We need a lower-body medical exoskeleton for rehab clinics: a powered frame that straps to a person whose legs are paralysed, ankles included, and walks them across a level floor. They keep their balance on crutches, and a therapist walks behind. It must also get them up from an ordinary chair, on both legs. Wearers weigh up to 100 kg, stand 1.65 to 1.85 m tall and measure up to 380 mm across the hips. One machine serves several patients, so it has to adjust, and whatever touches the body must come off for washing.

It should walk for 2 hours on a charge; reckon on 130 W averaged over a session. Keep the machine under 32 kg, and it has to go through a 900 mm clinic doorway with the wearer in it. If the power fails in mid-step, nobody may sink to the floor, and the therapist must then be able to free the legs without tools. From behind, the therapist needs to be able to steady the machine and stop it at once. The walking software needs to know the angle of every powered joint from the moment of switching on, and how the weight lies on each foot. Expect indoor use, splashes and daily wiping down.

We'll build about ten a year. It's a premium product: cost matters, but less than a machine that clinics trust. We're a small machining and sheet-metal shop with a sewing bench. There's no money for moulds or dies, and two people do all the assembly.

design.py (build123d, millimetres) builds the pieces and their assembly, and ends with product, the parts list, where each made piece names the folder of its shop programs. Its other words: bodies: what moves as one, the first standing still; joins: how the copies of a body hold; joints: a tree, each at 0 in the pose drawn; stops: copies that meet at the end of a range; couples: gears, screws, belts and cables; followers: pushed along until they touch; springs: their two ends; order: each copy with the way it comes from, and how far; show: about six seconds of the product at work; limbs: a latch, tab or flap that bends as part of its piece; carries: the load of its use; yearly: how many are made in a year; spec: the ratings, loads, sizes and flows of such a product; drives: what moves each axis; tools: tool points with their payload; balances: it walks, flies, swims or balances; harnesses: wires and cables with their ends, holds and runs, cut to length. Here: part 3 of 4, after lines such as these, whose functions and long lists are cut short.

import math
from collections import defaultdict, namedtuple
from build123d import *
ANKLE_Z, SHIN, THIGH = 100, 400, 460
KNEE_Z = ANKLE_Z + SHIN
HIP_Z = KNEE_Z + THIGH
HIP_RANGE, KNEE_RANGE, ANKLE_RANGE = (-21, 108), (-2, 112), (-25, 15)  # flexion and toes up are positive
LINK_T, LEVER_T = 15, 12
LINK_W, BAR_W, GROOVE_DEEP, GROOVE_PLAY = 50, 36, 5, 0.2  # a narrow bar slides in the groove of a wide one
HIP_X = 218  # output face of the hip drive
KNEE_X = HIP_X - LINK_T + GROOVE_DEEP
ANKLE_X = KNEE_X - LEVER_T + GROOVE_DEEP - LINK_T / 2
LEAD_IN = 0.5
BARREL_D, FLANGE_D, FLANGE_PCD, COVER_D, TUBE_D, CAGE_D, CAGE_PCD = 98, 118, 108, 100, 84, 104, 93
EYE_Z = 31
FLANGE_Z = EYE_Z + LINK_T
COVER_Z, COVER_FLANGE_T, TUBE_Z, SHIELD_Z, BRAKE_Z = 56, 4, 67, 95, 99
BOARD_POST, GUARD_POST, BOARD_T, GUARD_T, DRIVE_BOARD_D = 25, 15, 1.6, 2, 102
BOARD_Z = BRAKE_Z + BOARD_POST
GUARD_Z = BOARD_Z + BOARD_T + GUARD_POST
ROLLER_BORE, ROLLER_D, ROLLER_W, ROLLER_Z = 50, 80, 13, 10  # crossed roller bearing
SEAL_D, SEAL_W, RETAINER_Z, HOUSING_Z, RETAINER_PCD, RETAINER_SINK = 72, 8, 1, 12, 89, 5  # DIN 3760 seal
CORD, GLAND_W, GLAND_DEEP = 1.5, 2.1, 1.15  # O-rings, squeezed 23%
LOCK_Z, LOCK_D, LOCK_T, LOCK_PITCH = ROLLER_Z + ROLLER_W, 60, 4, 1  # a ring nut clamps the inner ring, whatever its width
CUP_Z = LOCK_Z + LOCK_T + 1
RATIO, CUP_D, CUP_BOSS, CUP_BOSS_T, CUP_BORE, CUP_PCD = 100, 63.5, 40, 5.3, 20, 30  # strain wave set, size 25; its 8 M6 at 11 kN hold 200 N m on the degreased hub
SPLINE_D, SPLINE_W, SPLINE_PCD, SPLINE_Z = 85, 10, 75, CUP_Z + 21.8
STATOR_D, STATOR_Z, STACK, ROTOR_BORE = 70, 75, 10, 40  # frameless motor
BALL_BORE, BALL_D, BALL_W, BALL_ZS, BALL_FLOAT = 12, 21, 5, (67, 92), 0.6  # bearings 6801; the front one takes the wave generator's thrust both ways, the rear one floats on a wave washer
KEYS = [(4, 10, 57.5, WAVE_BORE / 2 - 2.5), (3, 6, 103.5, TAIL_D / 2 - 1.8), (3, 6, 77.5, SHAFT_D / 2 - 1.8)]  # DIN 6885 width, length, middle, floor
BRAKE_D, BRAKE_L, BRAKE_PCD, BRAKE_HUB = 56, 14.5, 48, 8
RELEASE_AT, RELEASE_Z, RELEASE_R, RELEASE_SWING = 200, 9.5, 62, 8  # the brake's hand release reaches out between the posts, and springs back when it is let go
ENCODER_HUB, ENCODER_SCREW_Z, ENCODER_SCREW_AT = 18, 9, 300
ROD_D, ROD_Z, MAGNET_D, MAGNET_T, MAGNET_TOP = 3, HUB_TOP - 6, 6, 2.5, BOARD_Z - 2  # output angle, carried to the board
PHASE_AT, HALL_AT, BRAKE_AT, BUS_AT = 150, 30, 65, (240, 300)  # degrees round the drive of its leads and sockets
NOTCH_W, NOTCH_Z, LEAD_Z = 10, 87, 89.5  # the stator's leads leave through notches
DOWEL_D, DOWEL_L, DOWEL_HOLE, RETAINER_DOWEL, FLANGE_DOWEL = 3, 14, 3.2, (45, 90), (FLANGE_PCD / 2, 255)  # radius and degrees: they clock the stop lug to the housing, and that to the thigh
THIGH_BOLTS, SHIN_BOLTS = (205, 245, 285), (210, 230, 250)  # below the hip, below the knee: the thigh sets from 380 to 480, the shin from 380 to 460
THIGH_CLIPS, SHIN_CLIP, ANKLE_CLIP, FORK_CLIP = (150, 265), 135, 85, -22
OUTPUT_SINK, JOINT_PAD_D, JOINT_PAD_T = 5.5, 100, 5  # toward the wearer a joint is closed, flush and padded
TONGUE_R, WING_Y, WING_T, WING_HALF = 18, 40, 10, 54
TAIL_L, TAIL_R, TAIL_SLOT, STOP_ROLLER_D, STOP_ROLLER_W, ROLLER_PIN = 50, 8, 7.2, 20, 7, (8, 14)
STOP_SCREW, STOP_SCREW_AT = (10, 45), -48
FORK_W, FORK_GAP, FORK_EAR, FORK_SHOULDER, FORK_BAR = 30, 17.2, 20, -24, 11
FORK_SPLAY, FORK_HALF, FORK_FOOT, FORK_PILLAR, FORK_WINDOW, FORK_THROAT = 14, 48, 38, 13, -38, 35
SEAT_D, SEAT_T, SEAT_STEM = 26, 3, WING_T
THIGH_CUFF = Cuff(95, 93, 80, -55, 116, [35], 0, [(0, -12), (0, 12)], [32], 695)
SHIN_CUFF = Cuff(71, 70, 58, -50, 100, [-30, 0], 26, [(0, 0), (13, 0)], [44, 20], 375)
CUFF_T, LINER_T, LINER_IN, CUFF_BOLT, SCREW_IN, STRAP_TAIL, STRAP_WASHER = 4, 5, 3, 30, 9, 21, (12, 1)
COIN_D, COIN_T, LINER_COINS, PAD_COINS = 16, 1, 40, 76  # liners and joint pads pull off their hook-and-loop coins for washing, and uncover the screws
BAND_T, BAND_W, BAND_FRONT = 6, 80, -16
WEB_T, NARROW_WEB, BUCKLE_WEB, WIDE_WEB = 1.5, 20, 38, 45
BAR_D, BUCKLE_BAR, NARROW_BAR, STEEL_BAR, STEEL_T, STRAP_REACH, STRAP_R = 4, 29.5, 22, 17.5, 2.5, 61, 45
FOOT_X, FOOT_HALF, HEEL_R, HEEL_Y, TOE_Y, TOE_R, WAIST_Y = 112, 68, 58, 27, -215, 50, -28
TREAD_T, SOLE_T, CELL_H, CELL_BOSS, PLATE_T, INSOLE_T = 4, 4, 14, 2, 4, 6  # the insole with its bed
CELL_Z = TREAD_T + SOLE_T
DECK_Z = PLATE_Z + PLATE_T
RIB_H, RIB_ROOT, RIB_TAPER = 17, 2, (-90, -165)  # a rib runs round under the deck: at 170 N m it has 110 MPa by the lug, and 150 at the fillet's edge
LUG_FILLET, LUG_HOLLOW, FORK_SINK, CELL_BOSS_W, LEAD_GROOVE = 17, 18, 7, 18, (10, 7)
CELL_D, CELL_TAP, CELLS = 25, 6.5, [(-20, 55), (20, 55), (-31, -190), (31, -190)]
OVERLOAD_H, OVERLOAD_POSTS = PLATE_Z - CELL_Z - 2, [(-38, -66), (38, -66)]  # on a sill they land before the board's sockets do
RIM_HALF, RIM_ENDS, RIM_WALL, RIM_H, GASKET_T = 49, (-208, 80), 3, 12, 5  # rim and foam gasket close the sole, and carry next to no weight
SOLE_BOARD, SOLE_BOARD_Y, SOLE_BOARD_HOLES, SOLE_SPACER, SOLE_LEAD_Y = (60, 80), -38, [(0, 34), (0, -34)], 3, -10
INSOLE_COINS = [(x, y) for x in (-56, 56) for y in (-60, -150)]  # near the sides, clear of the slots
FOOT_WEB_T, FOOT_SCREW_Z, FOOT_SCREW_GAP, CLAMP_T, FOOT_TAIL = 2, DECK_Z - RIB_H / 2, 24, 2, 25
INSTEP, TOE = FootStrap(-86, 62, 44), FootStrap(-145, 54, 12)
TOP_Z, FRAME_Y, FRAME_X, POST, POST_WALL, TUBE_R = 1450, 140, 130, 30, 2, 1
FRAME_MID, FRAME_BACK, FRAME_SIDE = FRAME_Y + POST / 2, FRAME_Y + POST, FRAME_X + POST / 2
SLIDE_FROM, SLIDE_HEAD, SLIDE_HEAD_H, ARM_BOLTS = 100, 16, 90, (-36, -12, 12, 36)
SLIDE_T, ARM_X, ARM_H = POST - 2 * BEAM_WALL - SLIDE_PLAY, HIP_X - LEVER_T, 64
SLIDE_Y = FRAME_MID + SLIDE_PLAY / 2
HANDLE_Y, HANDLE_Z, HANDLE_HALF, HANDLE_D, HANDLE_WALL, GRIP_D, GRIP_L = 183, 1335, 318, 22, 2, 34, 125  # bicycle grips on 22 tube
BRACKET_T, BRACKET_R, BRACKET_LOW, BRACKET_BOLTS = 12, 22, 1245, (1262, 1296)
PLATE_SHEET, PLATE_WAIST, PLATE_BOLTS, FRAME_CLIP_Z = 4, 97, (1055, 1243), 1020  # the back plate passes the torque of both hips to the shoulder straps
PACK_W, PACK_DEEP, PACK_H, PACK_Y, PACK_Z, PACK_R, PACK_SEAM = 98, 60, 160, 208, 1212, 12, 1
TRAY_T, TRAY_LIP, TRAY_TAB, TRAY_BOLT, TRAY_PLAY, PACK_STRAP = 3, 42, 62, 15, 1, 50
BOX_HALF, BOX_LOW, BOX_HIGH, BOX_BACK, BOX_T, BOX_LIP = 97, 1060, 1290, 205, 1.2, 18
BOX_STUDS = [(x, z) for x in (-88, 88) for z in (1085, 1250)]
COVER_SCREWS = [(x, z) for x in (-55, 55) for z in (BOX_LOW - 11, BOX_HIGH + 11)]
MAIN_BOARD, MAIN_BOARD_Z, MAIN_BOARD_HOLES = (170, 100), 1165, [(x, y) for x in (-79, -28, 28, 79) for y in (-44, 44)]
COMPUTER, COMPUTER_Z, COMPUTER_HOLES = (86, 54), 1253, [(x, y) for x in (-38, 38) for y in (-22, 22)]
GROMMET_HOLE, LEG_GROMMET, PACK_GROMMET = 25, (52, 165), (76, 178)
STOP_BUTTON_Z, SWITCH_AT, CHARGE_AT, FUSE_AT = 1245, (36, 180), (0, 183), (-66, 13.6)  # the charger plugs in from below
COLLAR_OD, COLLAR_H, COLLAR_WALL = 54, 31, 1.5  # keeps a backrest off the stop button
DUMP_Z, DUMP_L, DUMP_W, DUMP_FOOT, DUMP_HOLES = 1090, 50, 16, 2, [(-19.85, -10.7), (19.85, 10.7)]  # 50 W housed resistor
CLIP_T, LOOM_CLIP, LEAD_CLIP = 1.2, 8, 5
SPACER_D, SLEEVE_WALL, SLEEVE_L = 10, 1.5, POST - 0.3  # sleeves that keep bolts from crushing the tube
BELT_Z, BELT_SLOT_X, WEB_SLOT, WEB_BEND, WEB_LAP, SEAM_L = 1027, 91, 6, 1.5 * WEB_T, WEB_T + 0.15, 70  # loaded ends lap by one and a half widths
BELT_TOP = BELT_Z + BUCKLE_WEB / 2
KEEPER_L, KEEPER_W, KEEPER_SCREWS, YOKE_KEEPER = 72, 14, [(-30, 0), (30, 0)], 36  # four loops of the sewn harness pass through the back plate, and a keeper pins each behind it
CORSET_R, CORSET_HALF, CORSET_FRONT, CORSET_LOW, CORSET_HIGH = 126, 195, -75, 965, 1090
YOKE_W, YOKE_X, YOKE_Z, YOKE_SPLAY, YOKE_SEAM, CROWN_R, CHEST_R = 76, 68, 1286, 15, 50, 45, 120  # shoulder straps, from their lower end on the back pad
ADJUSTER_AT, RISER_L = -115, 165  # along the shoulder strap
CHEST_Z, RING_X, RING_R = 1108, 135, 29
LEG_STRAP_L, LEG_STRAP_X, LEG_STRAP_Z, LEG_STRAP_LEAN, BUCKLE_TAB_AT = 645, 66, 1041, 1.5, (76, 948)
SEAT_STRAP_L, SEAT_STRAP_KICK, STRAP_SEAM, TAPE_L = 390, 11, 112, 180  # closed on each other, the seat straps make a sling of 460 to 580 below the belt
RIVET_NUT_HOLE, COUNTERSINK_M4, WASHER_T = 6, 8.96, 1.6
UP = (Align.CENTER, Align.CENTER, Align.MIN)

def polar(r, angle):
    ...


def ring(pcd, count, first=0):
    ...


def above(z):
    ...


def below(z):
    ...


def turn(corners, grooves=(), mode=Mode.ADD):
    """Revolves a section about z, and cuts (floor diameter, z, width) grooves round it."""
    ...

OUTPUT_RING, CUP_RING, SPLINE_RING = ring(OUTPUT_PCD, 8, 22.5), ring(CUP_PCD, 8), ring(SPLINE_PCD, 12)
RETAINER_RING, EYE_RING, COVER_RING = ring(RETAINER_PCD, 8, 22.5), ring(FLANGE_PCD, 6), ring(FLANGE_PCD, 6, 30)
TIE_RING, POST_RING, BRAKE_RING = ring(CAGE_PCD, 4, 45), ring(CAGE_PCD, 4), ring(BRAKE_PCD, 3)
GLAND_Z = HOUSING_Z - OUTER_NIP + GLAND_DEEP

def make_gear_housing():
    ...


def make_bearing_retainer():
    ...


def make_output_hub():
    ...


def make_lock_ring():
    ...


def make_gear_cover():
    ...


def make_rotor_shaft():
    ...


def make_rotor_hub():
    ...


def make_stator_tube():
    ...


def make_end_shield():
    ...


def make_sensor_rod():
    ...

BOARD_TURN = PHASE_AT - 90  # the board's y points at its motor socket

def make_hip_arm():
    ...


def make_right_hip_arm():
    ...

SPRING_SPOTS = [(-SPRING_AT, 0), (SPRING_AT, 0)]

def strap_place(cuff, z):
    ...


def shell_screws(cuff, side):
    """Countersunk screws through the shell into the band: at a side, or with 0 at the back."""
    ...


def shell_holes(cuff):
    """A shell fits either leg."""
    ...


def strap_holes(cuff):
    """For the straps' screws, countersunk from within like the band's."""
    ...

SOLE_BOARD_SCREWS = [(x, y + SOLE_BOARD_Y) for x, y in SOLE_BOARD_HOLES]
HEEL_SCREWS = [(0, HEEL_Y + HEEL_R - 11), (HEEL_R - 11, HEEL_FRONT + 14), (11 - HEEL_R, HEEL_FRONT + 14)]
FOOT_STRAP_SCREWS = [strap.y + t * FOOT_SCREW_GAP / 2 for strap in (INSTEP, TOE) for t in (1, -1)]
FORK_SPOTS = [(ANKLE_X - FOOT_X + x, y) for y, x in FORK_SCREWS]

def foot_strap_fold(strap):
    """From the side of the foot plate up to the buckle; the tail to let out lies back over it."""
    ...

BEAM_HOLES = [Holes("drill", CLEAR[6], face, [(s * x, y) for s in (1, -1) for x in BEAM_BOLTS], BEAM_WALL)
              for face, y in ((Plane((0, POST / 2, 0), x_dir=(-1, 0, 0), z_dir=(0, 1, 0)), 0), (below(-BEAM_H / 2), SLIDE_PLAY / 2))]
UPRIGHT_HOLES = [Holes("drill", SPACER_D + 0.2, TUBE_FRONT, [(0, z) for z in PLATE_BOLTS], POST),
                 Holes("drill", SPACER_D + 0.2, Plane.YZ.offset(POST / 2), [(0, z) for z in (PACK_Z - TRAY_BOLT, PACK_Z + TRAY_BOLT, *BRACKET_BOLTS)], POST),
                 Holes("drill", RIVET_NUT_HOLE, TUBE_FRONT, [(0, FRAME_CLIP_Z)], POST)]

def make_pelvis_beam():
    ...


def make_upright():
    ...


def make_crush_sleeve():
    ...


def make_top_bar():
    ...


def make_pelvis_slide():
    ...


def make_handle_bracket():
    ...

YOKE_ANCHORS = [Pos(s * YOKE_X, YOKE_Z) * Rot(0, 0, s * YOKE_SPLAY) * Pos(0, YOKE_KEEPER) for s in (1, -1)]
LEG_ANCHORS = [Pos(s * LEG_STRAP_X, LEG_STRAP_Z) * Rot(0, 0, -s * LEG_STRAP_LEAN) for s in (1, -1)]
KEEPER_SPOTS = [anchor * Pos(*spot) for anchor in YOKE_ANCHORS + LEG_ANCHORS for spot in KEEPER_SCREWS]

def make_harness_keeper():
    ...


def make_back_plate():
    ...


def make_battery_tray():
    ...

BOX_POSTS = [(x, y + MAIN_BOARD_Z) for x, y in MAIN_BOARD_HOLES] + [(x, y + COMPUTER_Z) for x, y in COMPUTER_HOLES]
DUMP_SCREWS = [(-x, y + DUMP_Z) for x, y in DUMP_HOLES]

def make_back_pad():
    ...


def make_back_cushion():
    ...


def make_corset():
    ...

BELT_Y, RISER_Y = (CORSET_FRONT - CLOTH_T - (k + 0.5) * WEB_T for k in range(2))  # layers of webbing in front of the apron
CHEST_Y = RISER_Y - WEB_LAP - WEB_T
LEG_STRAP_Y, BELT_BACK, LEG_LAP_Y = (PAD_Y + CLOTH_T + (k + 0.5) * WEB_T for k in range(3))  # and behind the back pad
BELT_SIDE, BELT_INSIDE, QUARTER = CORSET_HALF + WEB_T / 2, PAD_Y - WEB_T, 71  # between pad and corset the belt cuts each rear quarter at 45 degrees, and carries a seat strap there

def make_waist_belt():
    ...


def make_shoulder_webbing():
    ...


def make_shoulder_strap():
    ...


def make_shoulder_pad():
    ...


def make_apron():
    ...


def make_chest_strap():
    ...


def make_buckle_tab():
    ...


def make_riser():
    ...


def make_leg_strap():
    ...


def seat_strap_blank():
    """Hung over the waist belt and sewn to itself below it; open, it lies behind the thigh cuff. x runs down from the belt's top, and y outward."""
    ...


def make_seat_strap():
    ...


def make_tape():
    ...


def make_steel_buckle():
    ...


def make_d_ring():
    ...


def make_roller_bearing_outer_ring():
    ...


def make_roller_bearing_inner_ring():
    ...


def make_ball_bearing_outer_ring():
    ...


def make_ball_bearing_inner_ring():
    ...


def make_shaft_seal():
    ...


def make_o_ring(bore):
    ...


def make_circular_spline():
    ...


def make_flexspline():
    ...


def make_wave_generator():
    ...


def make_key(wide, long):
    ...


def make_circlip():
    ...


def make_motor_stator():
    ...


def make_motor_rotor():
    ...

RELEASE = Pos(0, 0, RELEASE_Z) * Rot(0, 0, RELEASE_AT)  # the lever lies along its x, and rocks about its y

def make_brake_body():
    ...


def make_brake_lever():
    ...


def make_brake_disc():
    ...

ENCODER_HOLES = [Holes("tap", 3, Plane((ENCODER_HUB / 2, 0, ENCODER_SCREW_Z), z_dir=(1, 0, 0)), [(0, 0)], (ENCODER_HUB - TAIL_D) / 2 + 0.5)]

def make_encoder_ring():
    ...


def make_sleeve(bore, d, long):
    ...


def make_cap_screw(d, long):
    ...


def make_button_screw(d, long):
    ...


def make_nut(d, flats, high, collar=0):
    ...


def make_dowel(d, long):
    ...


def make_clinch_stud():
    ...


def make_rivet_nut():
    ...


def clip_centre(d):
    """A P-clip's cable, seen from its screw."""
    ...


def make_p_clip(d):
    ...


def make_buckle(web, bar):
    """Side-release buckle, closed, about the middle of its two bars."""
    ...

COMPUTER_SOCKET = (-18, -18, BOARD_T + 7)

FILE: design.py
def make_socket_nut():
    with BuildPart() as nut:
        with BuildSketch(above(2)):
            RegularPolygon(7, 6, major_radius=False)
            Circle(6.04, mode=Mode.SUBTRACT)
        extrude(amount=2)
    return nut.part


def make_charge_socket():
    with BuildPart() as socket:
        turn([(0, -6.5), (12, -6.5), (12, -2), (15, -2), (15, 0), (12, 0), (12, 9.5, 0.4), (9.6, 9.5), (9.6, 1), (0, 1)])
        with Locations((2.7, 0, -10), (-2.7, 0, -10)):
            Cylinder(0.5, 17.5, align=UP)
    return socket.part


# ==== Where each copy sits, and the order in which they go together

X, Y, Z = Vector(1, 0, 0), Vector(0, 1, 0), Vector(0, 0, 1)
places, bodies = defaultdict(list), defaultdict(list, back=[])
joins, joints, couples, drives, stops, springs, limbs, harnesses, tools = ([] for _ in range(9))


def frame(at, z, x=None):
    return Plane(at, x_dir=x, z_dir=z).location


def point(place, x=0, y=0, z=0):
    return list((place * Pos(x, y, z)).position)


def way(place, x=0, y=0, z=0):
    return (place * Pos(x, y, z)).position - place.position


def on(face, spots):
    return [face * Pos(*spot) for spot in spots]


def join(copies, to, how):
    joins.extend([copy, to, how] for copy in copies)


class Bench:
    """A sub-assembly: places copies on a body and keeps the steps in which they are fitted."""

    def __init__(self, name, body):
        self.name, self.body, self.steps = name, body, []

    def copy(self, piece, place, body=None):
        places[piece].append(place)
        bodies[body or self.body].append(f"{piece}-{len(places[piece])}")
        return bodies[body or self.body][-1]

    def step(self, copies, come=None, travel=60, **more):
        self.steps.append({"put": copies, **({"from": list(come), "travel": travel} if come else {}), **more})
        return copies

    def put(self, piece, place, come=None, travel=60, body=None, **more):
        return self.step([self.copy(piece, place, body)], come, travel, **more)[0]

    def fit(self, piece, spots, travel=60, body=None):
        """Screws, nuts and the like, which come in along their own z."""
        return self.step([self.copy(piece, place, body) for place in spots], way(spots[0], z=1), travel)

    def bolt(self, piece, spots, grip, washer="Washer M6"):
        """Through bolts with a washer and a lock nut."""
        bolts = self.fit(piece, spots)
        self.fit(washer, [spot * below(-grip).location for spot in spots], 20)
        self.fit("Lock nut M6", [spot * below(-grip - WASHER_T).location for spot in spots], 20)
        return bolts

    def clip(self, d, place, long):
        """A P-clip with its screw; gives the hold for a loom."""
        band = self.fit("Loom clip" if d == LOOM_CLIP else "Lead clip", [place], 20)[0]
        self.fit(f"Button screw M4x{long}", [place * Pos(0, 0, 2 * CLIP_T)], 20)
        return {"by": band, "at": point(place, *clip_centre(d)), "along": list(way(place, y=1))}

    def thread(self, piece, place, *fittings):
        """Webbing that is led round the bars of buckles and rings."""
        strap = self.put(piece, place, in_place="threaded")
        join(fittings, strap, "tie")  # drawn through to length, it holds by friction in the buckle's ladder
        return strap

    def mount(self, other, come=None, travel=150):
        self.steps.append({"group": other.name, "steps": other.steps})
        self.step(["@" + other.name], come, travel)

    def pad(self, piece, place, carrier, coins, come, body=None):
        """Padding with loop coins, pressed onto hook coins on its carrier; coins holds their places, face by face."""
        padding = Bench(f"{piece.lower()} {len(places[piece]) + 1}", body or self.body)
        foam = padding.put(piece, place)
        for spots in coins:
            join(self.fit("Hook coin", spots, 10, body), carrier, "glue")
            join(padding.fit("Loop coin", [spot * below(2 * COIN_T).location for spot in spots], 10), foam, "glue")
        self.mount(padding, come, 130)


Drive = namedtuple("Drive", "bench place board retainer clip")


def build_drive(joint, place, thigh, output, axis, ratio, speed, clip_angle):
    rotor, out = joint + " rotor", way(place, z=1)
    unit, cover, stator, guard = (Bench(f"{joint} {name}", thigh) for name in ("drive", "gear cover", "stator", "guard"))
    spindle, bearing, sensor = Bench(f"{joint} spindle", rotor), Bench(f"{joint} bearing", output), Bench(f"{joint} sensor", output)

    def level(z):
        return place * Pos(0, 0, z)

    def under(z):
        return place * below(z).location

    def ball_bearing(bench, z, come):
        return bench.step([bench.copy("Ball bearing outer ring", level(z), thigh), bench.copy("Ball bearing inner ring", level(z), rotor)], come)

    def key(bench, wide, long, z, floor):
        return bench.fit(f"Key {wide}x{long}", [place * frame((0, floor, z), Y, Z)], 10, rotor)

    # Output side
    housing = unit.put("Gear housing", place)
    seats = [place * Pos(*polar(*at)) * below(z).location for at, z in ((RETAINER_DOWEL, HOUSING_Z + DOWEL_L / 2), (FLANGE_DOWEL, COVER_Z))]
    join(unit.fit("Clocking dowel", seats), housing, "press")
    bearing.put("Output hub", place)
    bearing.step([bearing.copy("Roller bearing outer ring", level(ROLLER_Z), thigh), bearing.copy("Roller bearing inner ring", level(ROLLER_Z))], out)
    bearing.put("Lock ring", level(LOCK_Z), out)
    unit.mount(bearing, -out)
    unit.put("Retainer O-ring", level(GLAND_Z - GLAND_DEEP / 2), -out)
    retainer = unit.put("Bearing retainer", place, -out)
    unit.fit("Cap screw M3x12", on(under(RETAINER_Z + RETAINER_SINK), RETAINER_RING))
    join([unit.put("Shaft seal", level(RETAINER_Z + LEAD_IN), -out)], retainer, "press")

    # Gear
    flexspline = unit.put("Flexspline", level(SPLINE_Z), out, body=output)
    unit.fit("Cap screw M6x16", on(level(CUP_Z + CUP_BOSS_T), CUP_RING), body=output)
    unit.put("Circular spline", level(SPLINE_Z), out)
    unit.fit("Cap screw M4x16", on(level(SPLINE_Z + SPLINE_W), SPLINE_RING), 80)
    unit.put("Cover O-ring", level(COVER_Z - GLAND_DEEP / 2), out, 80)

    # Rotor: hub, both bearings and all keys are pressed on while the shaft itself stands on the anvil; then it goes into the gear cover
    shaft = spindle.put("Rotor shaft", place)
    join(key(spindle, *KEYS[2]), shaft, "press")
    hub = spindle.put("Rotor hub", place * Rot(0, 0, 90), -out)
    magnets = spindle.put("Motor rotor", level(STATOR_Z), -out)
    front = ball_bearing(spindle, BALL_ZS[0], -out)
    rear = ball_bearing(spindle, BALL_ZS[1], out)
    join([hub, front[1], rear[1], *key(spindle, *KEYS[0]), *key(spindle, *KEYS[1])], shaft, "press")
    join([magnets], hub, "glue")
    join(front[:1], cover.put("Gear cover", place), "glue")  # anaerobic retaining compound, cured with the ring on its lip
    cover.mount(spindle, out)
    wave = cover.put("Wave generator", level(SPLINE_Z), -out, body=rotor)
    cover.put("Circlip", level(SPLINE_Z - 1), -out, body=rotor)
    unit.mount(cover, out)
    unit.fit("Cap screw M4x12", on(level(COVER_Z + COVER_FLANGE_T), COVER_RING), 80)

    # Motor and brake
    tube = stator.put("Stator tube", place)
    windings = stator.put("Motor stator", level(STATOR_Z), out)
    join([windings], tube, "glue")
    unit.mount(stator, out)
    unit.put("Wave washer", level(BALL_ZS[1] + BALL_W), out)
    unit.put("End shield", place, out)
    unit.fit("Cap screw M3x40", on(level(BRAKE_Z), TIE_RING))
    release, pivot = joint + " release", level(BRAKE_Z) * RELEASE
    brake, *_ = unit.step([unit.copy("Brake body", level(BRAKE_Z)), unit.copy("Brake disc", level(BRAKE_Z), rotor), unit.copy("Brake lever", pivot, release)], out)
    unit.fit("Cap screw M3x20", on(level(BRAKE_Z + BRAKE_L), BRAKE_RING))

    # Encoders, board and guard
    cup = sensor.put("Magnet cup", place)
    join([sensor.put("Sensor rod", level(ROD_Z), -out), sensor.put("Sensor magnet", level(MAGNET_TOP - MAGNET_T), out)], cup, "glue")
    unit.mount(sensor, out)
    encoder = level(BRAKE_Z + BRAKE_HUB) * Rot(0, 0, ENCODER_SCREW_AT)
    unit.put("Encoder ring", encoder, out, body=rotor)
    unit.fit("Set screw M3x4", [encoder * ENCODER_HOLES[0].face.location], 20, rotor)
    unit.fit("Board standoff", on(level(BRAKE_Z), POST_RING))
    unit.put("Drive shroud", level(BRAKE_Z), out)
    pcb = unit.put("Drive board", level(BOARD_Z) * Rot(0, 0, BOARD_TURN), out)
    unit.fit("Guard standoff", on(level(BOARD_Z + BOARD_T), POST_RING))
    sheet = guard.put("Drive guard", level(GUARD_Z))
    join(guard.fit("Clinch nut M4", [under(GUARD_Z)]), sheet, "press")
    unit.mount(guard, out)
    unit.fit("Button screw M3x6", on(level(GUARD_Z + GUARD_T), POST_RING))
    clip = unit.clip(LOOM_CLIP if output == "back" else LEAD_CLIP, level(GUARD_Z + GUARD_T) * Rot(0, 0, clip_angle), 8)

    joints.append({"name": rotor, "type": "hinge", "on": thigh, "moves": rotor, "at": point(place, z=STATOR_Z), "axis": list(axis)})
    joints.append({"name": release, "type": "hinge", "on": thigh, "moves": release, "at": point(pivot), "axis": list(way(pivot, y=-1)), "range": [0, RELEASE_SWING], "holds_by": "hand"})
    couples.append({"follows": rotor, "drive": joint, "ratio": ratio, "between": [wave, flexspline], "unit": True})
    drives.append({"joint": joint, "by": [windings, magnets], "rated": 50, "peak": 120, "speed": speed, "brake": True})  # 0.75 N m x 100 x 70%; 1.75 N m and 17 A at the peak
    for name, source, ref, angle, radius, z, wires in (
            ("phases", windings, "J3", PHASE_AT, 33, LEAD_Z, [(f"PHASE_{p}", f"AWG18 PTFE {colour}", 7.2) for p, colour in zip("UVW", ("black", "brown", "grey"))]),
            ("Hall lead", windings, "J4", HALL_AT, 33, LEAD_Z, [(net, f"AWG28 PTFE {colour}", 0.02) for net, colour in (("+3V3", "red"), ("HALL_U", "white"), ("HALL_V", "grey"), ("HALL_W", "brown"), ("GND", "black"))]),
            ("brake lead", brake, "J5", BRAKE_AT, BRAKE_D / 2, BRAKE_Z + 9, [("BRAKE_FEED", "AWG26 silicone red", 0.15), ("BRAKE", "AWG26 silicone black", 0.15)])):
        loop = point(place, *polar(CAGE_D / 2 + (22 if ref == "J3" else 12), angle), (z + BOARD_Z + 4) / 2)
        harnesses.append({"name": f"{joint} {name}", "after": "@" + stator.name if source == windings else brake,
                          "ends": {"unit": {"on": source, "by": "lead", "at": point(place, *polar(radius, angle), z), "out": list(way(place, *polar(1, angle))), "row": list(way(place, *polar(1, angle + 90)))},
                                   "board": {"board": pcb, "ref": ref, "after": pcb}},
                          "runs": [{"via": ["unit", LENGTHS[name], loop, "board"], "cover": "sleeve"}],
                          "wires": [[net, f"unit.{k}", f"board.{k}", wire, amps] for k, (net, wire, amps) in enumerate(wires, 1)]})
    return Drive(unit, place, pcb, retainer, clip)


def handed(s, x, y, z):
    """The place of a piece that is turned over for the right leg."""
    return Pos(s * x, y, z) * Rot(0, 90 - 90 * s, 0)


def sideways(s, inner, thick, z, y=0):
    """The place of a plate that lies the same way round in both legs."""
    return frame((inner if s > 0 else -inner - thick, y, z), X, Y)


def facing(s, x, z, y=0):
    """A face at x that looks along s, with its y up."""
    return frame((x, y, z), s * X, s * Y)


def build_cuff(bench, s, name, cuff, bar_x):
    """A cuff with its band, liner and straps, bolted to the inner face of a leg bar."""
    middle = bar_x - BAND_T - CUFF_T / 2 - cuff.half
    unit, place = Bench(f"{bench.name} cuff", bench.body), Pos(s * middle, 0, cuff.z)
    shell = unit.put(f"{name} cuff", place)
    band = unit.put(f"{name} cuff bracket", handed(s, middle, 0, cuff.z), Y, 120)
    for holes in shell_holes(cuff)[::s][:len(cuff.band) + 1]:
        unit.fit("Countersunk screw M4x8", on(place * holes.face.location, holes.spots))
    for k, z in enumerate(cuff.straps, 1):
        belt, root = Bench(f"{bench.name} belt {k}", bench.body), place * strap_place(cuff, z)
        buckle = belt.put("Strap buckle" if cuff is THIGH_CUFF else "Shin buckle", root * frame((0, -STRAP_REACH - (BAR_D + WEB_T) / 2, 0), -Y, X))
        for t in (1, -1):
            belt.thread(f"{name} strap", root * Rot(0, 90 - 90 * t, 0), buckle)
        unit.mount(belt, way(root, y=-1), 80)
    for holes in strap_holes(cuff):
        spots, grip = on(place * holes.face.location, holes.spots), CUFF_T + WEB_T
        unit.fit("Countersunk screw M4x12", spots)
        unit.fit("Strap washer", [spot * below(-grip).location for spot in spots], 20)
        unit.fit("Lock nut M4", [spot * below(-grip - STRAP_WASHER[1]).location for spot in spots], 20)
    bench.mount(unit, -s * X, 40)
    bench.fit("Button screw M6x16", [facing(-s, s * (bar_x - BAND_T), cuff.z + t * CUFF_BOLT) for t in (1, -1)])
    front = cuff.front + SCREW_IN + max(cuff.screws)[0] + COIN_D / 2 + 7  # clear of the straps' screws
    coins = [[place * Pos(0, abs(t) * front, z) * shell_screws(cuff, t).face.location for z in (LINER_COINS, -LINER_COINS)] for t in (1, 0, -1)]
    bench.pad(f"{name} liner", place, shell, coins, -Z)  # it covers every screw head
    return band, shell

def build_foot(side, s):
    foot, middle = Bench(f"{side} foot", f"{side} foot"), Pos(s * FOOT_X, 0, 0)

    def level(z, spots=((0, 0),), turn=0):
        return [middle * Pos(x, y, z) * Rot(turn, 0, 0) for x, y in spots]

    sole = foot.put("Sole plate", *level(TREAD_T))
    cells = foot.fit("Load cell", level(CELL_Z, CELLS))
    foot.fit("Button screw M5x10", level(TREAD_T, CELLS, 180))
    foot.fit("Overload post", level(CELL_Z, OVERLOAD_POSTS))
    foot.fit("Button screw M4x10", level(TREAD_T, OVERLOAD_POSTS, 180))
    rim = foot.put("Sole rim", handed(s, FOOT_X, 0, CELL_Z + (0 if s > 0 else RIM_H)), Z)
    join([sole, foot.put("Sole gasket", *level(CELL_Z + RIM_H), Z)], rim, "glue")
    foot.fit("Board spacer", level(CELL_Z, SOLE_BOARD_SCREWS))
    pcb = foot.put("Sole board", *level(CELL_Z + SOLE_SPACER, [(0, SOLE_BOARD_Y)]), Z)
    fixed = foot.fit("Button screw M3x8", level(CELL_Z + SOLE_SPACER + BOARD_T, SOLE_BOARD_SCREWS))
    for k, (cell, (x, y)) in enumerate(zip(cells, CELLS), 1):
        toward = -math.copysign(1, y)
        harnesses.append({"name": f"{side} load cell {k}", "after": fixed[0],
                          "ends": {"cell": {"on": cell, "by": "lead", "at": point(middle, x, y + toward * CELL_D / 2, CELL_Z + 5.5), "out": [0, toward, 0], "row": [1, 0, 0]}, "board": {"board": pcb, "ref": f"J{k}"}},
                          "runs": [["cell", LENGTHS["heel cell" if y > 0 else "toe cell"], "board"]],
                          "wires": [[net, f"cell.{n}", f"board.{n}", f"AWG30 PTFE {colour}", 0.01] for n, (net, colour) in enumerate((("+2V5", "red"), (f"CELL{k}_P", "green"), (f"CELL{k}_N", "white"), ("GND", "black")), 1)]})

    deck = Bench(f"{side} foot binding", foot.body)
    top = deck.put("Foot plate" if s > 0 else "Right foot plate", middle * below(DECK_Z).location)
    deck.put("Ankle fork", sideways(s, ANKLE_X - FORK_W / 2, FORK_W, ANKLE_Z), Z)
    deck.fit("Cap screw M5x20", level(DECK_Z - RIB_H + FORK_SINK, [(s * x, y) for x, y in FORK_SPOTS], 180))
    deck.put("Heel cup", *level(DECK_Z), Z, 110)
    deck.fit("Countersunk screw M4x10", level(DECK_Z + INSOLE_T, HEEL_SCREWS), 110)
    for name, strap in (("Instep strap", INSTEP), ("Toe strap", TOE)):
        belt, fold = Bench(f"{side} {name.lower()}s", foot.body), foot_strap_fold(strap)
        loop = next(leg for leg in fold.legs if abs(leg.angle) == 180)
        buckle = belt.put("Strap buckle", *level(fold.centre(loop).Y, [(0, strap.y)]))
        for t in (1, -1):
            belt.thread(name, middle * frame((0, strap.y, 0), -t * Y, t * X), buckle)
        deck.mount(belt, -Y, 200)
    for t in (1, -1):
        x = t * (FOOT_HALF + FOOT_WEB_T)
        deck.fit("Strap clamp", [middle * frame((x, strap.y, FOOT_SCREW_Z), t * X, Z) for strap in (INSTEP, TOE)])
        deck.fit("Button screw M4x10", [middle * facing(t, x + t * CLAMP_T, FOOT_SCREW_Z, y) for y in FOOT_STRAP_SCREWS])
    foot.mount(deck, Z)
    foot.fit("Button screw M5x12", level(DECK_Z, CELLS), 30)
    under_straps = [[0, 0, 7], [0, -300, 0]]
    join([foot.put("Insole bed", *level(DECK_Z), path=under_straps)], top, "glue")
    spots = level(DECK_Z, INSOLE_COINS)
    join(foot.fit("Hook coin", spots, 10), top, "glue")
    insole = Bench(f"{side} insole", foot.body)
    foam = insole.put("Insole", *level(DECK_Z + 2 * COIN_T))
    join(insole.fit("Loop coin", [spot * below(2 * COIN_T).location for spot in spots], 10), foam, "glue")
    foot.steps.append({"group": insole.name, "steps": insole.steps})
    foot.step(["@" + insole.name], path=under_straps)  # it pulls off for washing
    join([foot.put("Tread", *level(0), -Z)], sole, "glue")
    clip = foot.clip(LEAD_CLIP, frame((s * (ANKLE_X + FORK_W / 2), 0, ANKLE_Z + FORK_CLIP), s * X, Y), 8)
    return foot, top, pcb, clip


def build_ankle(side, s, foot):
    """Pins the lower shin into the fork, against its two springs and between its two stop screws."""
    shin, x = Bench(f"{side} lower shin", f"{side} shin"), s * ANKLE_X
    low, high = ANKLE_Z + FORK_SHOULDER, ANKLE_Z + WING_Y
    foot.step([foot.copy("Spring seat", frame((x, y, low), -Z)) for y, _ in SPRING_SPOTS], Z)
    coils = foot.fit("Ankle spring", [Pos(x, y, low + SEAT_T) for y, _ in SPRING_SPOTS])
    springs.extend({"copy": coil, "from": [foot.body, [x, y, low + SEAT_T]], "to": [shin.body, [x, y, high - SEAT_T]]} for coil, (y, _) in zip(coils, SPRING_SPOTS))
    bar = shin.put("Lower shin", facing(s, x - s * LINK_T / 2, ANKLE_Z))
    for t in (1, -1):
        join(shin.fit("Ankle bush", [facing(t, x + t * LINK_T / 2, ANKLE_Z)]), bar, "press")
    shin.step([shin.copy("Spring seat", Pos(x, y, high)) for y, _ in SPRING_SPOTS], -Z, 90)
    roller = shin.put("Stop roller", facing(s, x - s * STOP_ROLLER_W / 2, ANKLE_Z - TAIL_L), -Z)
    join(shin.fit("Roller pin", [facing(s, x - s * ROLLER_PIN[1] / 2, ANKLE_Z - TAIL_L)]), bar, "press")
    clip = shin.clip(LEAD_CLIP, frame((x - s * GROOVE_DEEP / 2, -LINK_W / 2, ANKLE_Z + ANKLE_CLIP), -Y, -s * X), 8)
    foot.mount(shin, Z)
    foot.put("Ankle pin", facing(s, x - s * FORK_W / 2, ANKLE_Z), -s * X, 50)
    foot.fit("Pivot washer", [facing(s, x + s * FORK_W / 2, ANKLE_Z)])
    foot.fit("Lock nut M8", [facing(s, x + s * (FORK_W / 2 + WASHER_T), ANKLE_Z)])
    for t, end in zip((-1, 1), ANKLE_RANGE):
        tip = polar(TAIL_L, end)[1] + t * STOP_ROLLER_D / 2
        stop = foot.fit("Set screw M10x45", [frame((x, tip + t * STOP_SCREW[1], ANKLE_Z + STOP_SCREW_AT), t * Y)])
        foot.fit("Thin nut M10", [frame((x, t * FORK_HALF, ANKLE_Z + STOP_SCREW_AT), t * Y, Z)])
        stops.append({"joint": f"{side} ankle", "at": end, "between": [*stop, roller]})
    return clip


BUS_PLUG = {"keyed": "label", "amps": 11}  # Mini-Fit Plus high-current contacts


def bus_wires(a, b, power, rail="+48V"):
    """Mini-Fit pins: 1 motor rail, 4 ground, 2 the 12 V supply, 5 RUN, 3 and 6 the twisted CAN pair. A sole takes 12 V, CAN and ground on four pins."""
    if power:
        high, low, wires = 3, 6, [(rail, 1, 1, "AWG16 silicone red", power), ("GND", 4, 4, "AWG16 silicone black", power), ("+12V", 2, 2, "AWG24 silicone yellow", 0.3), ("RUN", 5, 5, "AWG24 silicone orange", 0.01)]
    else:
        high, low, wires = 2, 3, [("+12V", 2, 1, "AWG24 silicone yellow", 0.1), ("GND", 4, 4, "AWG24 silicone black", 0.1)]
    return {"wires": [[net, f"{a}.{first}", f"{b}.{second}", wire, amps] for net, first, second, wire, amps in wires],
            "cables": [{"kind": "2x0.22 twisted pair robot cable, 120 ohm", "d": 2.8, "from": a, "to": b, "cores": [["CAN_H", "3", str(high), "white", 0.05], ["CAN_L", "6", str(low), "blue", 0.05]]}]}


def build_leg(robot, side, s, hip_arm, frame_clip):
    out, thigh, shin = s * X, Bench(f"{side} thigh", f"{side} thigh"), Bench(f"{side} shin", f"{side} shin")
    for name, parent, child, x, z, axis, span in (("hip", "back", "thigh", HIP_X + ROLLER_Z, HIP_Z, -X, HIP_RANGE), ("knee", thigh.body, "shin", KNEE_X + ROLLER_Z, KNEE_Z, X, KNEE_RANGE),
                                                  ("ankle", shin.body, "foot", ANKLE_X, ANKLE_Z, -X, ANKLE_RANGE)):
        joints.append({"name": f"{side} {name}", "type": "hinge", "on": parent, "moves": f"{side} {child}", "at": [s * x, 0, z], "axis": list(axis), "range": list(span)})
    joints[-1]["after"] = {f"{side} hip": 60, f"{side} knee": 60}

    def joint_pad(drive, carrier, body):
        face = drive.place * below(-LEVER_T).location
        robot.pad("Joint pad", face * Pos(0, 0, 2 * COIN_T), carrier, [on(face, ring(PAD_COINS, 3))], -Y, body)

    # Thigh: both drives' housings ride on it
    hip = build_drive(f"{side} hip", facing(s, s * HIP_X, HIP_Z), thigh.body, "back", -X, RATIO, 150, 90 + 90 * s)
    knee = build_drive(f"{side} knee", facing(s, s * KNEE_X, KNEE_Z) * Rot(0, 0, 180), thigh.body, shin.body, X, -RATIO, 180, 90 + s * (90 + KNEE_CLIP_LEAN))
    outer = s * (HIP_X + FLANGE_Z)
    thigh.put("Upper thigh", facing(-s, outer, HIP_Z))
    thigh.put("Lower thigh", facing(s, s * (KNEE_X + EYE_Z), KNEE_Z), -out)
    thigh.fit("Cap screw M6x20", [facing(s, outer, HIP_Z - y) for y in THIGH_BOLTS])
    for drive in (hip, knee):
        thigh.mount(drive.bench, out)
        thigh.fit("Cap screw M5x25", on(drive.place * below(EYE_Z).location, EYE_RING))
    thigh_clips = [thigh.clip(LOOM_CLIP, frame((outer, 0, HIP_Z - y), out, -Y), 10) for y in THIGH_CLIPS]
    cuffs = build_cuff(thigh, s, "Thigh", THIGH_CUFF, KNEE_X + EYE_Z)
    robot.mount(thigh, out, 400)
    robot.fit("Cap screw M5x16", on(hip.place * below(OUTPUT_SINK - LEVER_T).location, OUTPUT_RING))  # the corset is open and folded aside for the key
    joint_pad(hip, hip_arm, "back")

    # Shin and foot
    foot, deck, sole_board, fork_clip = build_foot(side, s)
    ankle_clip = build_ankle(side, s, foot)
    upper_shin = shin.put("Upper shin" if s > 0 else "Right upper shin", facing(s, s * (KNEE_X - LEVER_T), KNEE_Z))
    shin.mount(foot, -out)
    shin.fit("Cap screw M6x20", [facing(s, s * KNEE_X, KNEE_Z - y) for y in SHIN_BOLTS])
    shin_clip = shin.clip(LEAD_CLIP, frame((s * KNEE_X, 0, KNEE_Z - SHIN_CLIP), out, Y), 10)
    cuffs += build_cuff(shin, s, "Shin", SHIN_CUFF, KNEE_X - LEVER_T)
    robot.steps.append({"group": shin.name, "steps": shin.steps})
    robot.step(["@" + shin.name], path=[[-s * 20, 0, 0], [0, -400, 0]])
    last = robot.fit("Cap screw M5x16", on(knee.place * below(OUTPUT_SINK - LEVER_T).location, OUTPUT_RING), body=shin.body)
    joint_pad(knee, upper_shin, shin.body)
    stops.append({"joint": f"{side} knee", "at": KNEE_RANGE[0], "between": [knee.retainer, upper_shin]})  # its other end and both of the hip lie OVERRUN beyond the range

    # Both knees together raise the wearer from a chair, with 103 N m each; one knee alone does not lift him up a stair
    # What the leg lifts of a wearer of 100 kg: thigh, shank and foot. Raised straight and level it takes 101 N m, and is left to the brake
    for carrier, y, z, kg in ((cuffs[1], 0, HIP_Z - 200, 10), (cuffs[3], 0, KNEE_Z - 173, 4.7), (deck, -50, ANKLE_Z - 40, 1.5)):
        tools.append({"on": carrier, "at": [s * FOOT_X, y, z], "payload_kg": kg})

    # Looms: the two bus sockets of a drive are alike, and each leg takes them mirrored
    def socket(drive, k):
        return {"board": drive.board, "ref": ("J1", "J2")[::s][k], **BUS_PLUG}

    def led(height, spots):
        return [[s * x, y, height + z] for x, y, z in spots]

    harnesses.extend([
        {"name": f"{side} hip loom", "after": "Computer-1", **bus_wires("main", "hip", 8, f"{side.upper()}_48V>+48V"),
         "ends": {"main": {"board": "Main board-1", "ref": "J3" if s > 0 else "J4", **BUS_PLUG}, "hip": socket(hip, 0)},
         "holds": {"frame": frame_clip, "guard": hip.clip},
         "runs": [{"cover": "braid", "via": ["main", LENGTHS["box to frame"], *led(BOX_LOW, [(*LEG_GROMMET, 0)]), "frame", LENGTHS["over the hip"], *led(HIP_Z, HIP_ARCH),
                                             "guard", LENGTHS["hip curl"], *led(HIP_Z, HIP_CURL), "hip"]}]},
        {"name": f"{side} thigh loom", "after": last[0], **bus_wires("hip", "knee", 5),
         "ends": {"hip": socket(hip, 1), "knee": socket(knee, 0)},
         "holds": {"upper": thigh_clips[0], "lower": thigh_clips[1]},
         "runs": [{"cover": "braid", "via": ["hip", LENGTHS["hip to thigh"], "upper", LENGTHS["along the thigh"], "lower", LENGTHS["thigh slack"], *led(KNEE_Z, THIGH_SLACK), "knee"]}]},
        {"name": f"{side} shin loom", "after": sole_board, **bus_wires("knee", "sole", 0),
         "ends": {"knee": {**socket(knee, 1), "after": last[0]}, "sole": {"board": sole_board, "ref": "J5" if s > 0 else "J6", "fitted_in_place": True}},
         "holds": {name: {**hold, "after": last[0]} for name, hold in (("guard", knee.clip), ("shin", shin_clip), ("ankle", ankle_clip), ("fork", fork_clip))},
         "runs": [{"cover": "braid", "via": ["knee", LENGTHS["knee curl"], *led(KNEE_Z, KNEE_CURL), "guard", LENGTHS["under the knee"], *led(KNEE_Z, KNEE_LOOP),
                                             "shin", LENGTHS["shin slack"], *led(ANKLE_Z, SHIN_SLACK), "ankle", LENGTHS["over the ankle"], *led(ANKLE_Z, ANKLE_LOOP),
                                             "fork", LENGTHS["into the sole"], *led(CELL_Z, SOLE_LEAD), "sole"]}]}])
    return cuffs, deck


def build_frame(robot):
    weldment = Bench("back frame", "back")
    beam = weldment.put("Pelvis beam", Pos(0, FRAME_MID, HIP_Z))
    posts = weldment.fit("Upright", [Pos(s * FRAME_X, FRAME_MID, 0) * Rot(0, 0, 90 - 90 * s) for s in (1, -1)])
    join(posts, beam, "weld")  # TIG fillets
    join(posts, weldment.put("Top bar", Pos(0, FRAME_MID, TOP_Z - POST / 2), Z), "weld")
    robot.mount(weldment)
    arms, clips, trays = {}, {}, {}
    for s, post, place in zip((1, -1), posts, places["Upright"]):
        for holes in UPRIGHT_HOLES[:2]:
            robot.fit("Crush sleeve", on(place * holes.face.offset(-(POST + SLEEVE_L) / 2).location, holes.spots), 40)
        rear = frame((s * FRAME_X, FRAME_BACK, FRAME_CLIP_Z), Y, -Z)
        join(robot.fit("Rivet nut", [rear]), post, "crimp")
        robot.put("Pelvis slide", frame((0, SLIDE_Y + s * SLIDE_T / 2, HIP_Z), -s * Y, s * X), s * X, 100)
        for holes in BEAM_HOLES:
            spots = [spot for spot in on(places["Pelvis beam"][0] * holes.face.location, holes.spots) if s * spot.position.X > 0]
            robot.fit("Washer M6", spots)
            robot.fit("Cap screw M6x16", [spot * Pos(0, 0, WASHER_T) for spot in spots])
        arms[s] = robot.put("Hip arm" if s > 0 else "Right hip arm", frame((s * ARM_X, 0, HIP_Z), s * X, Y), s * X)
        robot.fit("Cap screw M6x25", [facing(s, s * HIP_X, HIP_Z + z, SLIDE_Y) for z in ARM_BOLTS])
        robot.put("Handle bracket", sideways(s, FRAME_SIDE, BRACKET_T, HANDLE_Z, HANDLE_Y), s * X)
        robot.bolt("Cap screw M6x55", [facing(s, s * (FRAME_SIDE + BRACKET_T), z, FRAME_MID) for z in BRACKET_BOLTS], BRACKET_T + POST, "Large washer")
        trays[s] = robot.put("Battery tray", frame((s * FRAME_SIDE, PACK_Y, PACK_Z), -Y, s * X), s * X)
        robot.bolt("Button screw M6x45", [facing(s, s * (FRAME_SIDE + TRAY_T), PACK_Z + t * TRAY_BOLT, FRAME_MID) for t in (1, -1)], TRAY_T + POST, "Large washer")
        clips[s] = robot.clip(LOOM_CLIP, rear * Pos(0, 0, 1) * Rot(0, 0, -s * FRAME_CLIP_LEAN), 16)
    back = robot.put("Back plate", frame((0, FRAME_Y, 0), -Y, X), -Y, 220)
    join(robot.step([robot.copy("Clinch stud", frame((x, FRAME_Y - PLATE_SHEET, z), Y)) for x, z in BOX_STUDS], -Y), back, "press")  # the hardened kind, for 7075
    join(robot.fit("Clinch nut M4", [places["Back plate"][0] * spot * Pos(0, 0, PLATE_SHEET) for spot in KEEPER_SPOTS]), back, "press")
    robot.bolt("Button screw M6x45", [frame((s * FRAME_X, FRAME_Y - PLATE_SHEET, z), -Y) for s in (1, -1) for z in PLATE_BOLTS], PLATE_SHEET + POST, "Large washer")
    return arms, clips, trays


def build_handles(robot):
    bar = robot.put("Handle bar", frame((0, HANDLE_Y, HANDLE_Z), X), X, 560)
    robot.fit("Set screw M6x10", [frame((s * (FRAME_SIDE + BRACKET_T / 2), HANDLE_Y + HANDLE_D / 2 + 10, HANDLE_Z), Y) for s in (1, -1)])
    for s in (1, -1):
        join(robot.fit("Grip", [facing(s, s * (HANDLE_HALF + 4 - GRIP_L), HANDLE_Z, HANDLE_Y)], 140), bar, "glue")


def build_electronics(robot, trays):
    box, shelf = Bench("electronics", "back"), FRAME_Y + 8

    def rear(y, spots):
        return [frame((x, y, z), Y, -X) for x, z in spots]

    def lead(name, after, ref, end, wires, via=()):
        harnesses.append({"name": name, "after": after, "ends": {"unit": end, "main": {"board": main, "ref": ref, "keyed": "label"}},
                          "runs": [["unit", LENGTHS[name.removeprefix("left ").removeprefix("right ")], *via, "main"]],
                          "wires": [[net, f"unit.{k}", f"main.{k}", wire, amps] for k, (net, wire, amps) in enumerate(wires, 1)]})

    tray = box.put("Electronics box", frame((0, 0, 0), X, Y))
    join(box.step([box.copy("Clinch standoff", place) for place in rear(FRAME_Y, BOX_POSTS)], -Y), tray, "press")
    join(box.fit("Clinch nut M3", [frame((x, BOX_BACK - BOX_T, z), -Y) for x, z in COVER_SCREWS], 20), tray, "press")
    join(box.fit("Clinch nut M3", [frame((x, FRAME_Y, z), -Y) for x, z in DUMP_SCREWS], 20), tray, "press")
    dump = box.fit("Dump resistor", rear(FRAME_Y + BOX_T, [(0, DUMP_Z)]), 100)[0]
    box.fit("Button screw M3x6", rear(FRAME_Y + BOX_T + DUMP_FOOT, DUMP_SCREWS), 100)
    for (x, y), z, outward in ((LEG_GROMMET, BOX_LOW, -Z), (PACK_GROMMET, BOX_HIGH, Z)):
        box.fit("Grommet", [frame((s * x, y, z), outward) for s in (1, -1)])
    robot.mount(box, Y)
    robot.fit("Washer M4", rear(FRAME_Y + BOX_T, BOX_STUDS), 100)
    robot.fit("Lock nut M4", rear(FRAME_Y + BOX_T + 0.8, BOX_STUDS), 100)
    main = robot.fit("Main board", rear(shelf, [(0, MAIN_BOARD_Z)]), 100)[0]
    computer = robot.fit("Computer", rear(shelf, [(0, COMPUTER_Z)]), 100)[0]
    robot.fit("Button screw M3x6", rear(shelf + BOARD_T, BOX_POSTS), 100)
    switch = robot.fit("Power switch", [Pos(*SWITCH_AT, BOX_HIGH)])
    join(switch, tray, "snap")
    inlet = frame((*CHARGE_AT, BOX_LOW + BOX_T), -Z, X)
    socket = robot.put("Charge socket", inlet, path=[[0, 0, 16], [0, 60, 0]])
    fixed = robot.put("Socket nut", inlet * Pos(0, 0, BOX_T - 2), -Z, 20)

    lead("computer lead", fixed, "J8", {"on": computer, "by": "JST XH 4", "at": point(places["Computer"][0], *COMPUTER_SOCKET), "out": list(Y), "row": list(X)},
         [("+5V", "AWG24 silicone red", 1), ("HOST_TX", "AWG24 silicone white", 0.01), ("HOST_RX", "AWG24 silicone green", 0.01), ("GND", "AWG24 silicone black", 1)])
    lead("switch lead", fixed, "J6", {"on": switch[0], "by": "spade 4.8", "at": [*SWITCH_AT, BOX_HIGH - 16], "out": list(-Z), "row": list(Y), "pitch": 7},
         [("CONTROL", "AWG22 silicone red", 0.8), ("SWITCHED", "AWG22 silicone orange", 0.8)])
    lead("charge lead", fixed, "J7", {"on": socket, "by": "solder", "at": point(inlet, z=-10), "out": list(Z), "row": list(X), "pitch": 5.4},
         [("CHARGE", "AWG22 silicone red", 2), ("GND", "AWG22 silicone black", 2)])
    lead("dump lead", fixed, "J9", {"on": dump, "by": "lead", "at": point(places["Dump resistor"][0], DUMP_L / 2, 0, DUMP_W / 2), "out": list(-X), "row": list(Z)},
         [("+48V", "AWG16 silicone red", 2.3), ("DUMP", "AWG16 silicone black", 2.3)], DUMP_LEAD)
    for s, side, ref, nets in ((1, "left", "J1", ("MIDDLE", "PACK")), (-1, "right", "J2", ("GND", "MIDDLE"))):
        x = FRAME_SIDE + TRAY_T + PACK_W / 2
        pack = robot.put("Battery pack", Pos(s * x, PACK_Y, PACK_Z - TRAY_PLAY / 2), s * X, 120)
        for t in (1, -1):
            join([pack, trays[s]], robot.put("Battery strap", handed(s, FRAME_SIDE, PACK_Y, PACK_Z + t * PACK_STRAP), in_place="wound"), "tie")  # closed by hook and loop
        lead(f"{side} pack lead", pack, ref, {"on": pack, "by": "lead", "at": [s * (x + 25), PACK_Y - PACK_DEEP / 2, PACK_Z + 25], "out": list(-Y), "row": list(X)},
             [(nets[0], "AWG14 silicone black", 17), (nets[1], "AWG14 silicone red", 17)], [[s * x, y, z] for x, y, z in PACK_LEAD])

    cover = Bench("box cover", "back")
    cover.put("Box cover", Pos())
    panel = rear(BOX_BACK + BOX_T + COLLAR_WALL, [(0, STOP_BUTTON_Z)])[0]
    cover.put("Stop collar", panel * Pos(0, 0, -COLLAR_WALL), Y)
    button = cover.step([cover.copy("Stop button body", panel), cover.copy("Stop button head", panel, "stop button")], Y)
    cover.fit("Stop button nut", [panel * below(-BOX_T - COLLAR_WALL).location], 80)
    joints.append({"name": "stop button", "type": "slide", "on": "back", "moves": "stop button", "at": point(panel), "axis": list(-Y), "range": [0, 4], "holds_by": button})
    lead("stop lead", fixed, "J5", {"on": button[0], "by": "spade 2.8", "at": point(panel, z=-23), "out": list(-Y), "row": list(X), "pitch": 8},
         [("+12V", "AWG24 silicone yellow", 0.1), ("STOP_OK", "AWG24 silicone yellow", 0.1)])
    robot.mount(cover, Y)
    robot.fit("Button screw M3x6", rear(BOX_BACK + BOX_T, COVER_SCREWS))


def build_harness(robot):
    """Sewn whole on the bench. Only webbing carries the wearer, and the cloth pads it; with the four keepers off, it comes away for washing."""
    vest = Bench("harness", "back")

    def front(x, y, z, lean=0):
        return frame((x, y, z), -Y, X) * Rot(0, 0, lean)

    def hanging(name, strap, place, y, outward, carried):
        limbs.append({"name": name, "of": strap, "with": carried, "box": [[STRAP_SEAM, y - 2 * WIDE_WEB, -WIDE_WEB], [LEG_STRAP_L, y + 2 * WIDE_WEB, WIDE_WEB]],
                      "at": point(place, STRAP_SEAM, y), "axis": list(way(place, z=outward)), "range": [0, 45]})

    pad = vest.put("Back pad", Pos())
    corset = vest.put("Corset", Pos(), -Y, 150)
    join([corset], pad, "sew")
    join([vest.put("Apron", front(0, CORSET_FRONT, 0), -Y)], corset, "sew")  # to the right half only: it lies under the belt's buckle
    waist = vest.put("Strap buckle", front(0, BELT_Y - (BAR_D + WEB_T) / 2, BELT_Z), -Y)
    belt = vest.thread("Waist belt", Pos(0, 0, BELT_Z), waist)
    join([corset], belt, "sew")

    # The leg and seat straps hang open. Worn, each leg strap passes under the seat to its buckle in front, and the seat straps close on each other by their tapes
    x, z = BUCKLE_TAB_AT
    sling = seat_strap_blank()[0]
    for s, side, anchor, tape in zip((1, -1), ("left", "right"), LEG_ANCHORS, ("Hook tape", "Loop tape")):
        vest.put("Steel buckle", front(s * x, CORSET_FRONT - WEB_T - (BAR_D - STEEL_T) / 2, z - STEEL_BAR, 90), -Y)
        tab = vest.put("Buckle tab", frame((s * x, CORSET_FRONT - WEB_T / 2, z), X, -Z), in_place="threaded")  # the buckle is captive in its eye
        rear = front(0, 0, 0) * anchor * frame((0, 0, 0), -X, -Y)
        quarter = frame((s * (BELT_SIDE - QUARTER / 2), BELT_INSIDE - QUARTER / 2, BELT_TOP), X - s * Y, -Z)
        leg, under = (vest.put(name, place, in_place="threaded") for name, place in (("Leg strap", rear), ("Seat strap", quarter)))
        join([tab, leg, under], belt, "sew")
        closure = vest.put(tape, quarter * sling.plane(sling.legs[-1], 1).location * Pos(-TAPE_L / 2, 0, (s - 0.5) * WEB_T), -s * way(quarter, y=1), 30)
        join([closure], under, "sew")
        hanging(f"{side} leg strap", leg, rear, -LEG_STRAP_Y, -1, [])
        hanging(f"{side} seat strap", under, quarter, -WEB_T, 1, [closure])
    join([vest.put("Back cushion", front(0, FRAME_Y - PLATE_SHEET, 0), Y)], pad, "glue")

    risers = {}
    for s, side in ((1, "left"), (-1, "right")):
        yoke, place = Bench(f"{side} shoulder strap", "back"), Pos(s * YOKE_X, 0, YOKE_Z) * Rot(0, -s * YOKE_SPLAY, 0) * frame((0, 0, 0), X, Y)
        strap = yoke.put("Shoulder strap", place)
        join(yoke.fit("Shoulder pad", [place], 100), strap, "glue")
        vest.mount(yoke, way(place, y=1), 400)
        vest.put("Steel buckle", place * frame((RISER_Y - (BAR_D + WEB_T - STEEL_T) / 2, ADJUSTER_AT, 0), -X, Y), -Y)
        join([strap], vest.put("Shoulder webbing", place, in_place="threaded"), "sew")  # the same seam closes its loop for the keeper
        risers[s] = vest.put("Riser", place * frame((RISER_Y, ADJUSTER_AT - STEEL_BAR, 0), -Z, Y), in_place="threaded")
        join([belt], risers[s], "sew")  # the adjuster is captive in its eye
    chest, bar_y = Bench("chest belt", "back"), CHEST_Y - (BAR_D + WEB_T) / 2
    buckle = chest.put("Chest buckle", front(0, bar_y, CHEST_Z))  # with it and the waist buckle open, the vest parts in front
    for s, riser in risers.items():
        d_ring = chest.put("D-ring", frame((s * RING_X, bar_y, CHEST_Z), -Y, s * X), s * X)
        join([chest.thread("Chest strap", handed(s, BUCKLE_BAR, CHEST_Y, CHEST_Z), buckle, d_ring)], riser, "sew")
    vest.mount(chest, -Y)

    robot.mount(vest, -Y, 300)
    behind = front(0, FRAME_Y + PLATE_SHEET, 0)
    for anchor in YOKE_ANCHORS + LEG_ANCHORS:
        inward = way(behind * anchor, x=-math.copysign((KEEPER_L + WIDE_WEB + 1) / 2, anchor.position.X))
        robot.put("Harness keeper", behind * anchor, path=[list(inward), [0, 20, 0]])
    robot.fit("Button screw M4x10", [behind * spot * below(0).location for spot in KEEPER_SPOTS], 20)


# Looms: points along which the fitter leads them, and their free lengths
FRAME_CLIP_LEAN, KNEE_CLIP_LEAN = 25, 55
HIP_ARCH, HIP_CURL = [(195, 170, 95), (290, 110, 100), (357, 30, 85), (367, 0, 45)], [(365, -8, -78)]
KNEE_CURL, KNEE_LOOP = [(352, -58, 70), (361, -58, 36)], [(342, 45, -75), (260, 15, -85)]
THIGH_SLACK, SHIN_SLACK, ANKLE_LOOP = [(280, 25, 135)], [(KNEE_X + 45, -55, 175)], [(ANKLE_X + 50, -25, 25)]
SOLE_LEAD = [(ANKLE_X + 24, SOLE_LEAD_Y, 16), (FOOT_X + RIM_HALF, SOLE_LEAD_Y, RIM_H / 2)]
PACK_LEAD = [(212, 158, 1262), (185, 172, 1304), (150, 222, 1312), (95, 200, 1316), (*PACK_GROMMET, BOX_HIGH)]
DUMP_LEAD = [[-42, 185, 1105]]
LENGTHS = {"phases": 80, "Hall lead": 70, "brake lead": 60, "heel cell": 42, "toe cell": 104,
           "box to frame": 150, "over the hip": 412, "hip curl": 135,
           "hip to thigh": 145, "along the thigh": 118, "thigh slack": 215,
           "knee curl": 148, "under the knee": 298, "shin slack": 258, "over the ankle": 145, "into the sole": 130,
           "computer lead": 80, "switch lead": 95, "charge lead": 150, "dump lead": 130, "pack lead": 365, "stop lead": 110}

robot = Bench("robot", "back")
hip_arms, frame_clips, pack_trays = build_frame(robot)
build_harness(robot)
left_cuffs, left_deck = build_leg(robot, "left", 1, hip_arms[1], frame_clips[1])
right_cuffs, right_deck = build_leg(robot, "right", -1, hip_arms[-1], frame_clips[-1])
build_electronics(robot, pack_trays)
build_handles(robot)


def copies(piece, shape):
    return [place * shape for place in places[piece]]


if __name__ == "__main__":
    assembly = Compound(children=[
        *copies("Pelvis beam", make_pelvis_beam()),  # Pelvis beam
        *copies("Upright", make_upright()),  # Upright
        *copies("Top bar", make_top_bar()),  # Top bar
        *copies("Crush sleeve", make_crush_sleeve()),  # Crush sleeve
        *copies("Rivet nut", make_rivet_nut()),  # Rivet nut
        *copies("Pelvis slide", make_pelvis_slide()),  # Pelvis slide
        *copies("Cap screw M6x16", make_cap_screw(6, 16)),  # Cap screw M6x16
        *copies("Washer M6", make_sleeve(6.4, 12, WASHER_T)),  # Washer M6
        *copies("Lock nut M6", make_nut(6, 10, 5.2, 1.8)),  # Lock nut M6
        *copies("Hip arm", make_hip_arm()),  # Hip arm
        *copies("Right hip arm", make_right_hip_arm()),  # Right hip arm
        *copies("Cap screw M6x25", make_cap_screw(6, 25)),  # Cap screw M6x25
        *copies("Handle bracket", make_handle_bracket()),  # Handle bracket
        *copies("Cap screw M6x55", make_cap_screw(6, 55)),  # Cap screw M6x55
        *copies("Large washer", make_sleeve(6.4, 18, WASHER_T)),  # Large washer
        *copies("Battery tray", make_battery_tray()),  # Battery tray
        *copies("Button screw M6x45", make_button_screw(6, 45)),  # Button screw M6x45
        *copies("Loom clip", make_p_clip(LOOM_CLIP)),  # Loom clip
        *copies("Button screw M4x16", make_button_screw(4, 16)),  # Button screw M4x16
        *copies("Back plate", make_back_plate()),  # Back plate
        *copies("Clinch stud", make_clinch_stud()),  # Clinch stud
        *copies("Back pad", make_back_pad()),  # Back pad
        *copies("Corset", make_corset()),  # Corset
        *copies("Apron", make_apron()),  # Apron
        *copies("Steel buckle", make_steel_buckle()),  # Steel buckle
        *copies("Shoulder strap", make_shoulder_strap()),  # Shoulder strap
        *copies("Shoulder pad", make_shoulder_pad()),  # Shoulder pad
        *copies("D-ring", make_d_ring()),  # D-ring
        *copies("Chest strap", make_chest_strap()),  # Chest strap
        *copies("Chest buckle", make_buckle(WIDE_WEB, BUCKLE_BAR)),  # Chest buckle
        *copies("Buckle tab", make_buckle_tab()),  # Buckle tab
        *copies("Leg strap", make_leg_strap()),  # Leg strap
        *copies("Seat strap", make_seat_strap()),  # Seat strap
        *copies("Back cushion", make_back_cushion()),  # Back cushion
        *copies("Hook tape", make_tape()),  # Hook tape
        *copies("Loop tape", make_tape()),  # Loop tape
        *copies("Waist belt", make_waist_belt()),  # Waist belt
        *copies("Shoulder webbing", make_shoulder_webbing()),  # Shoulder webbing
        *copies("Riser", make_riser()),  # Riser
        *copies("Harness keeper", make_harness_keeper()),  # Harness keeper
        *copies("Gear housing", make_gear_housing()),  # Gear housing
        *copies("Clocking dowel", make_dowel(DOWEL_D, DOWEL_L)),  # Clocking dowel
        *copies("Roller bearing outer ring", make_roller_bearing_outer_ring()),  # Roller bearing outer ring
        *copies("Roller bearing inner ring", make_roller_bearing_inner_ring()),  # Roller bearing inner ring
        *copies("Retainer O-ring", make_o_ring(ROLLER_D)),  # Retainer O-ring
        *copies("Output hub", make_output_hub()),  # Output hub
        *copies("Lock ring", make_lock_ring()),  # Lock ring
        *copies("Bearing retainer", make_bearing_retainer()),  # Bearing retainer
        *copies("Cap screw M3x12", make_cap_screw(3, 12)),  # Cap screw M3x12
        *copies("Shaft seal", make_shaft_seal()),  # Shaft seal
        *copies("Flexspline", make_flexspline()),  # Flexspline
        *copies("Cap screw M4x16", make_cap_screw(4, 16)),  # Cap screw M4x16
        *copies("Sensor rod", make_sensor_rod()),  # Sensor rod
        *copies("Circular spline", make_circular_spline()),  # Circular spline
        *copies("Cover O-ring", make_o_ring(SPLINE_D)),  # Cover O-ring
        *copies("Rotor shaft", make_rotor_shaft()),  # Rotor shaft
        *copies("Key 3x6", make_key(3, 6)),  # Key 3x6
        *copies("Rotor hub", make_rotor_hub()),  # Rotor hub
        *copies("Motor rotor", make_motor_rotor()),  # Motor rotor
        *copies("Ball bearing outer ring", make_ball_bearing_outer_ring()),  # Ball bearing outer ring
        *copies("Ball bearing inner ring", make_ball_bearing_inner_ring()),  # Ball bearing inner ring
        *copies("Key 4x10", make_key(4, 10)),  # Key 4x10
        *copies("Gear cover", make_gear_cover()),  # Gear cover
        *copies("Wave generator", make_wave_generator()),  # Wave generator

        *copies("Circlip", make_circlip()),  # Circlip
        *copies("Cap screw M4x12", make_cap_screw(4, 12)),  # Cap screw M4x12
        *copies("Stator tube", make_stator_tube()),  # Stator tube
        *copies("Motor stator", make_motor_stator()),  # Motor stator
        *copies("Wave washer", make_sleeve(16, BALL_D - 0.4, BALL_FLOAT)),  # Wave washer
        *copies("End shield", make_end_shield()),  # End shield
        *copies("Cap screw M3x40", make_cap_screw(3, 40)),  # Cap screw M3x40
        *copies("Brake body", make_brake_body()),  # Brake body
        *copies("Brake disc", make_brake_disc()),  # Brake disc
        *copies("Brake lever", make_brake_lever()),  # Brake lever
        *copies("Cap screw M3x20", make_cap_screw(3, 20)),  # Cap screw M3x20
        *copies("Encoder ring", make_encoder_ring()),  # Encoder ring
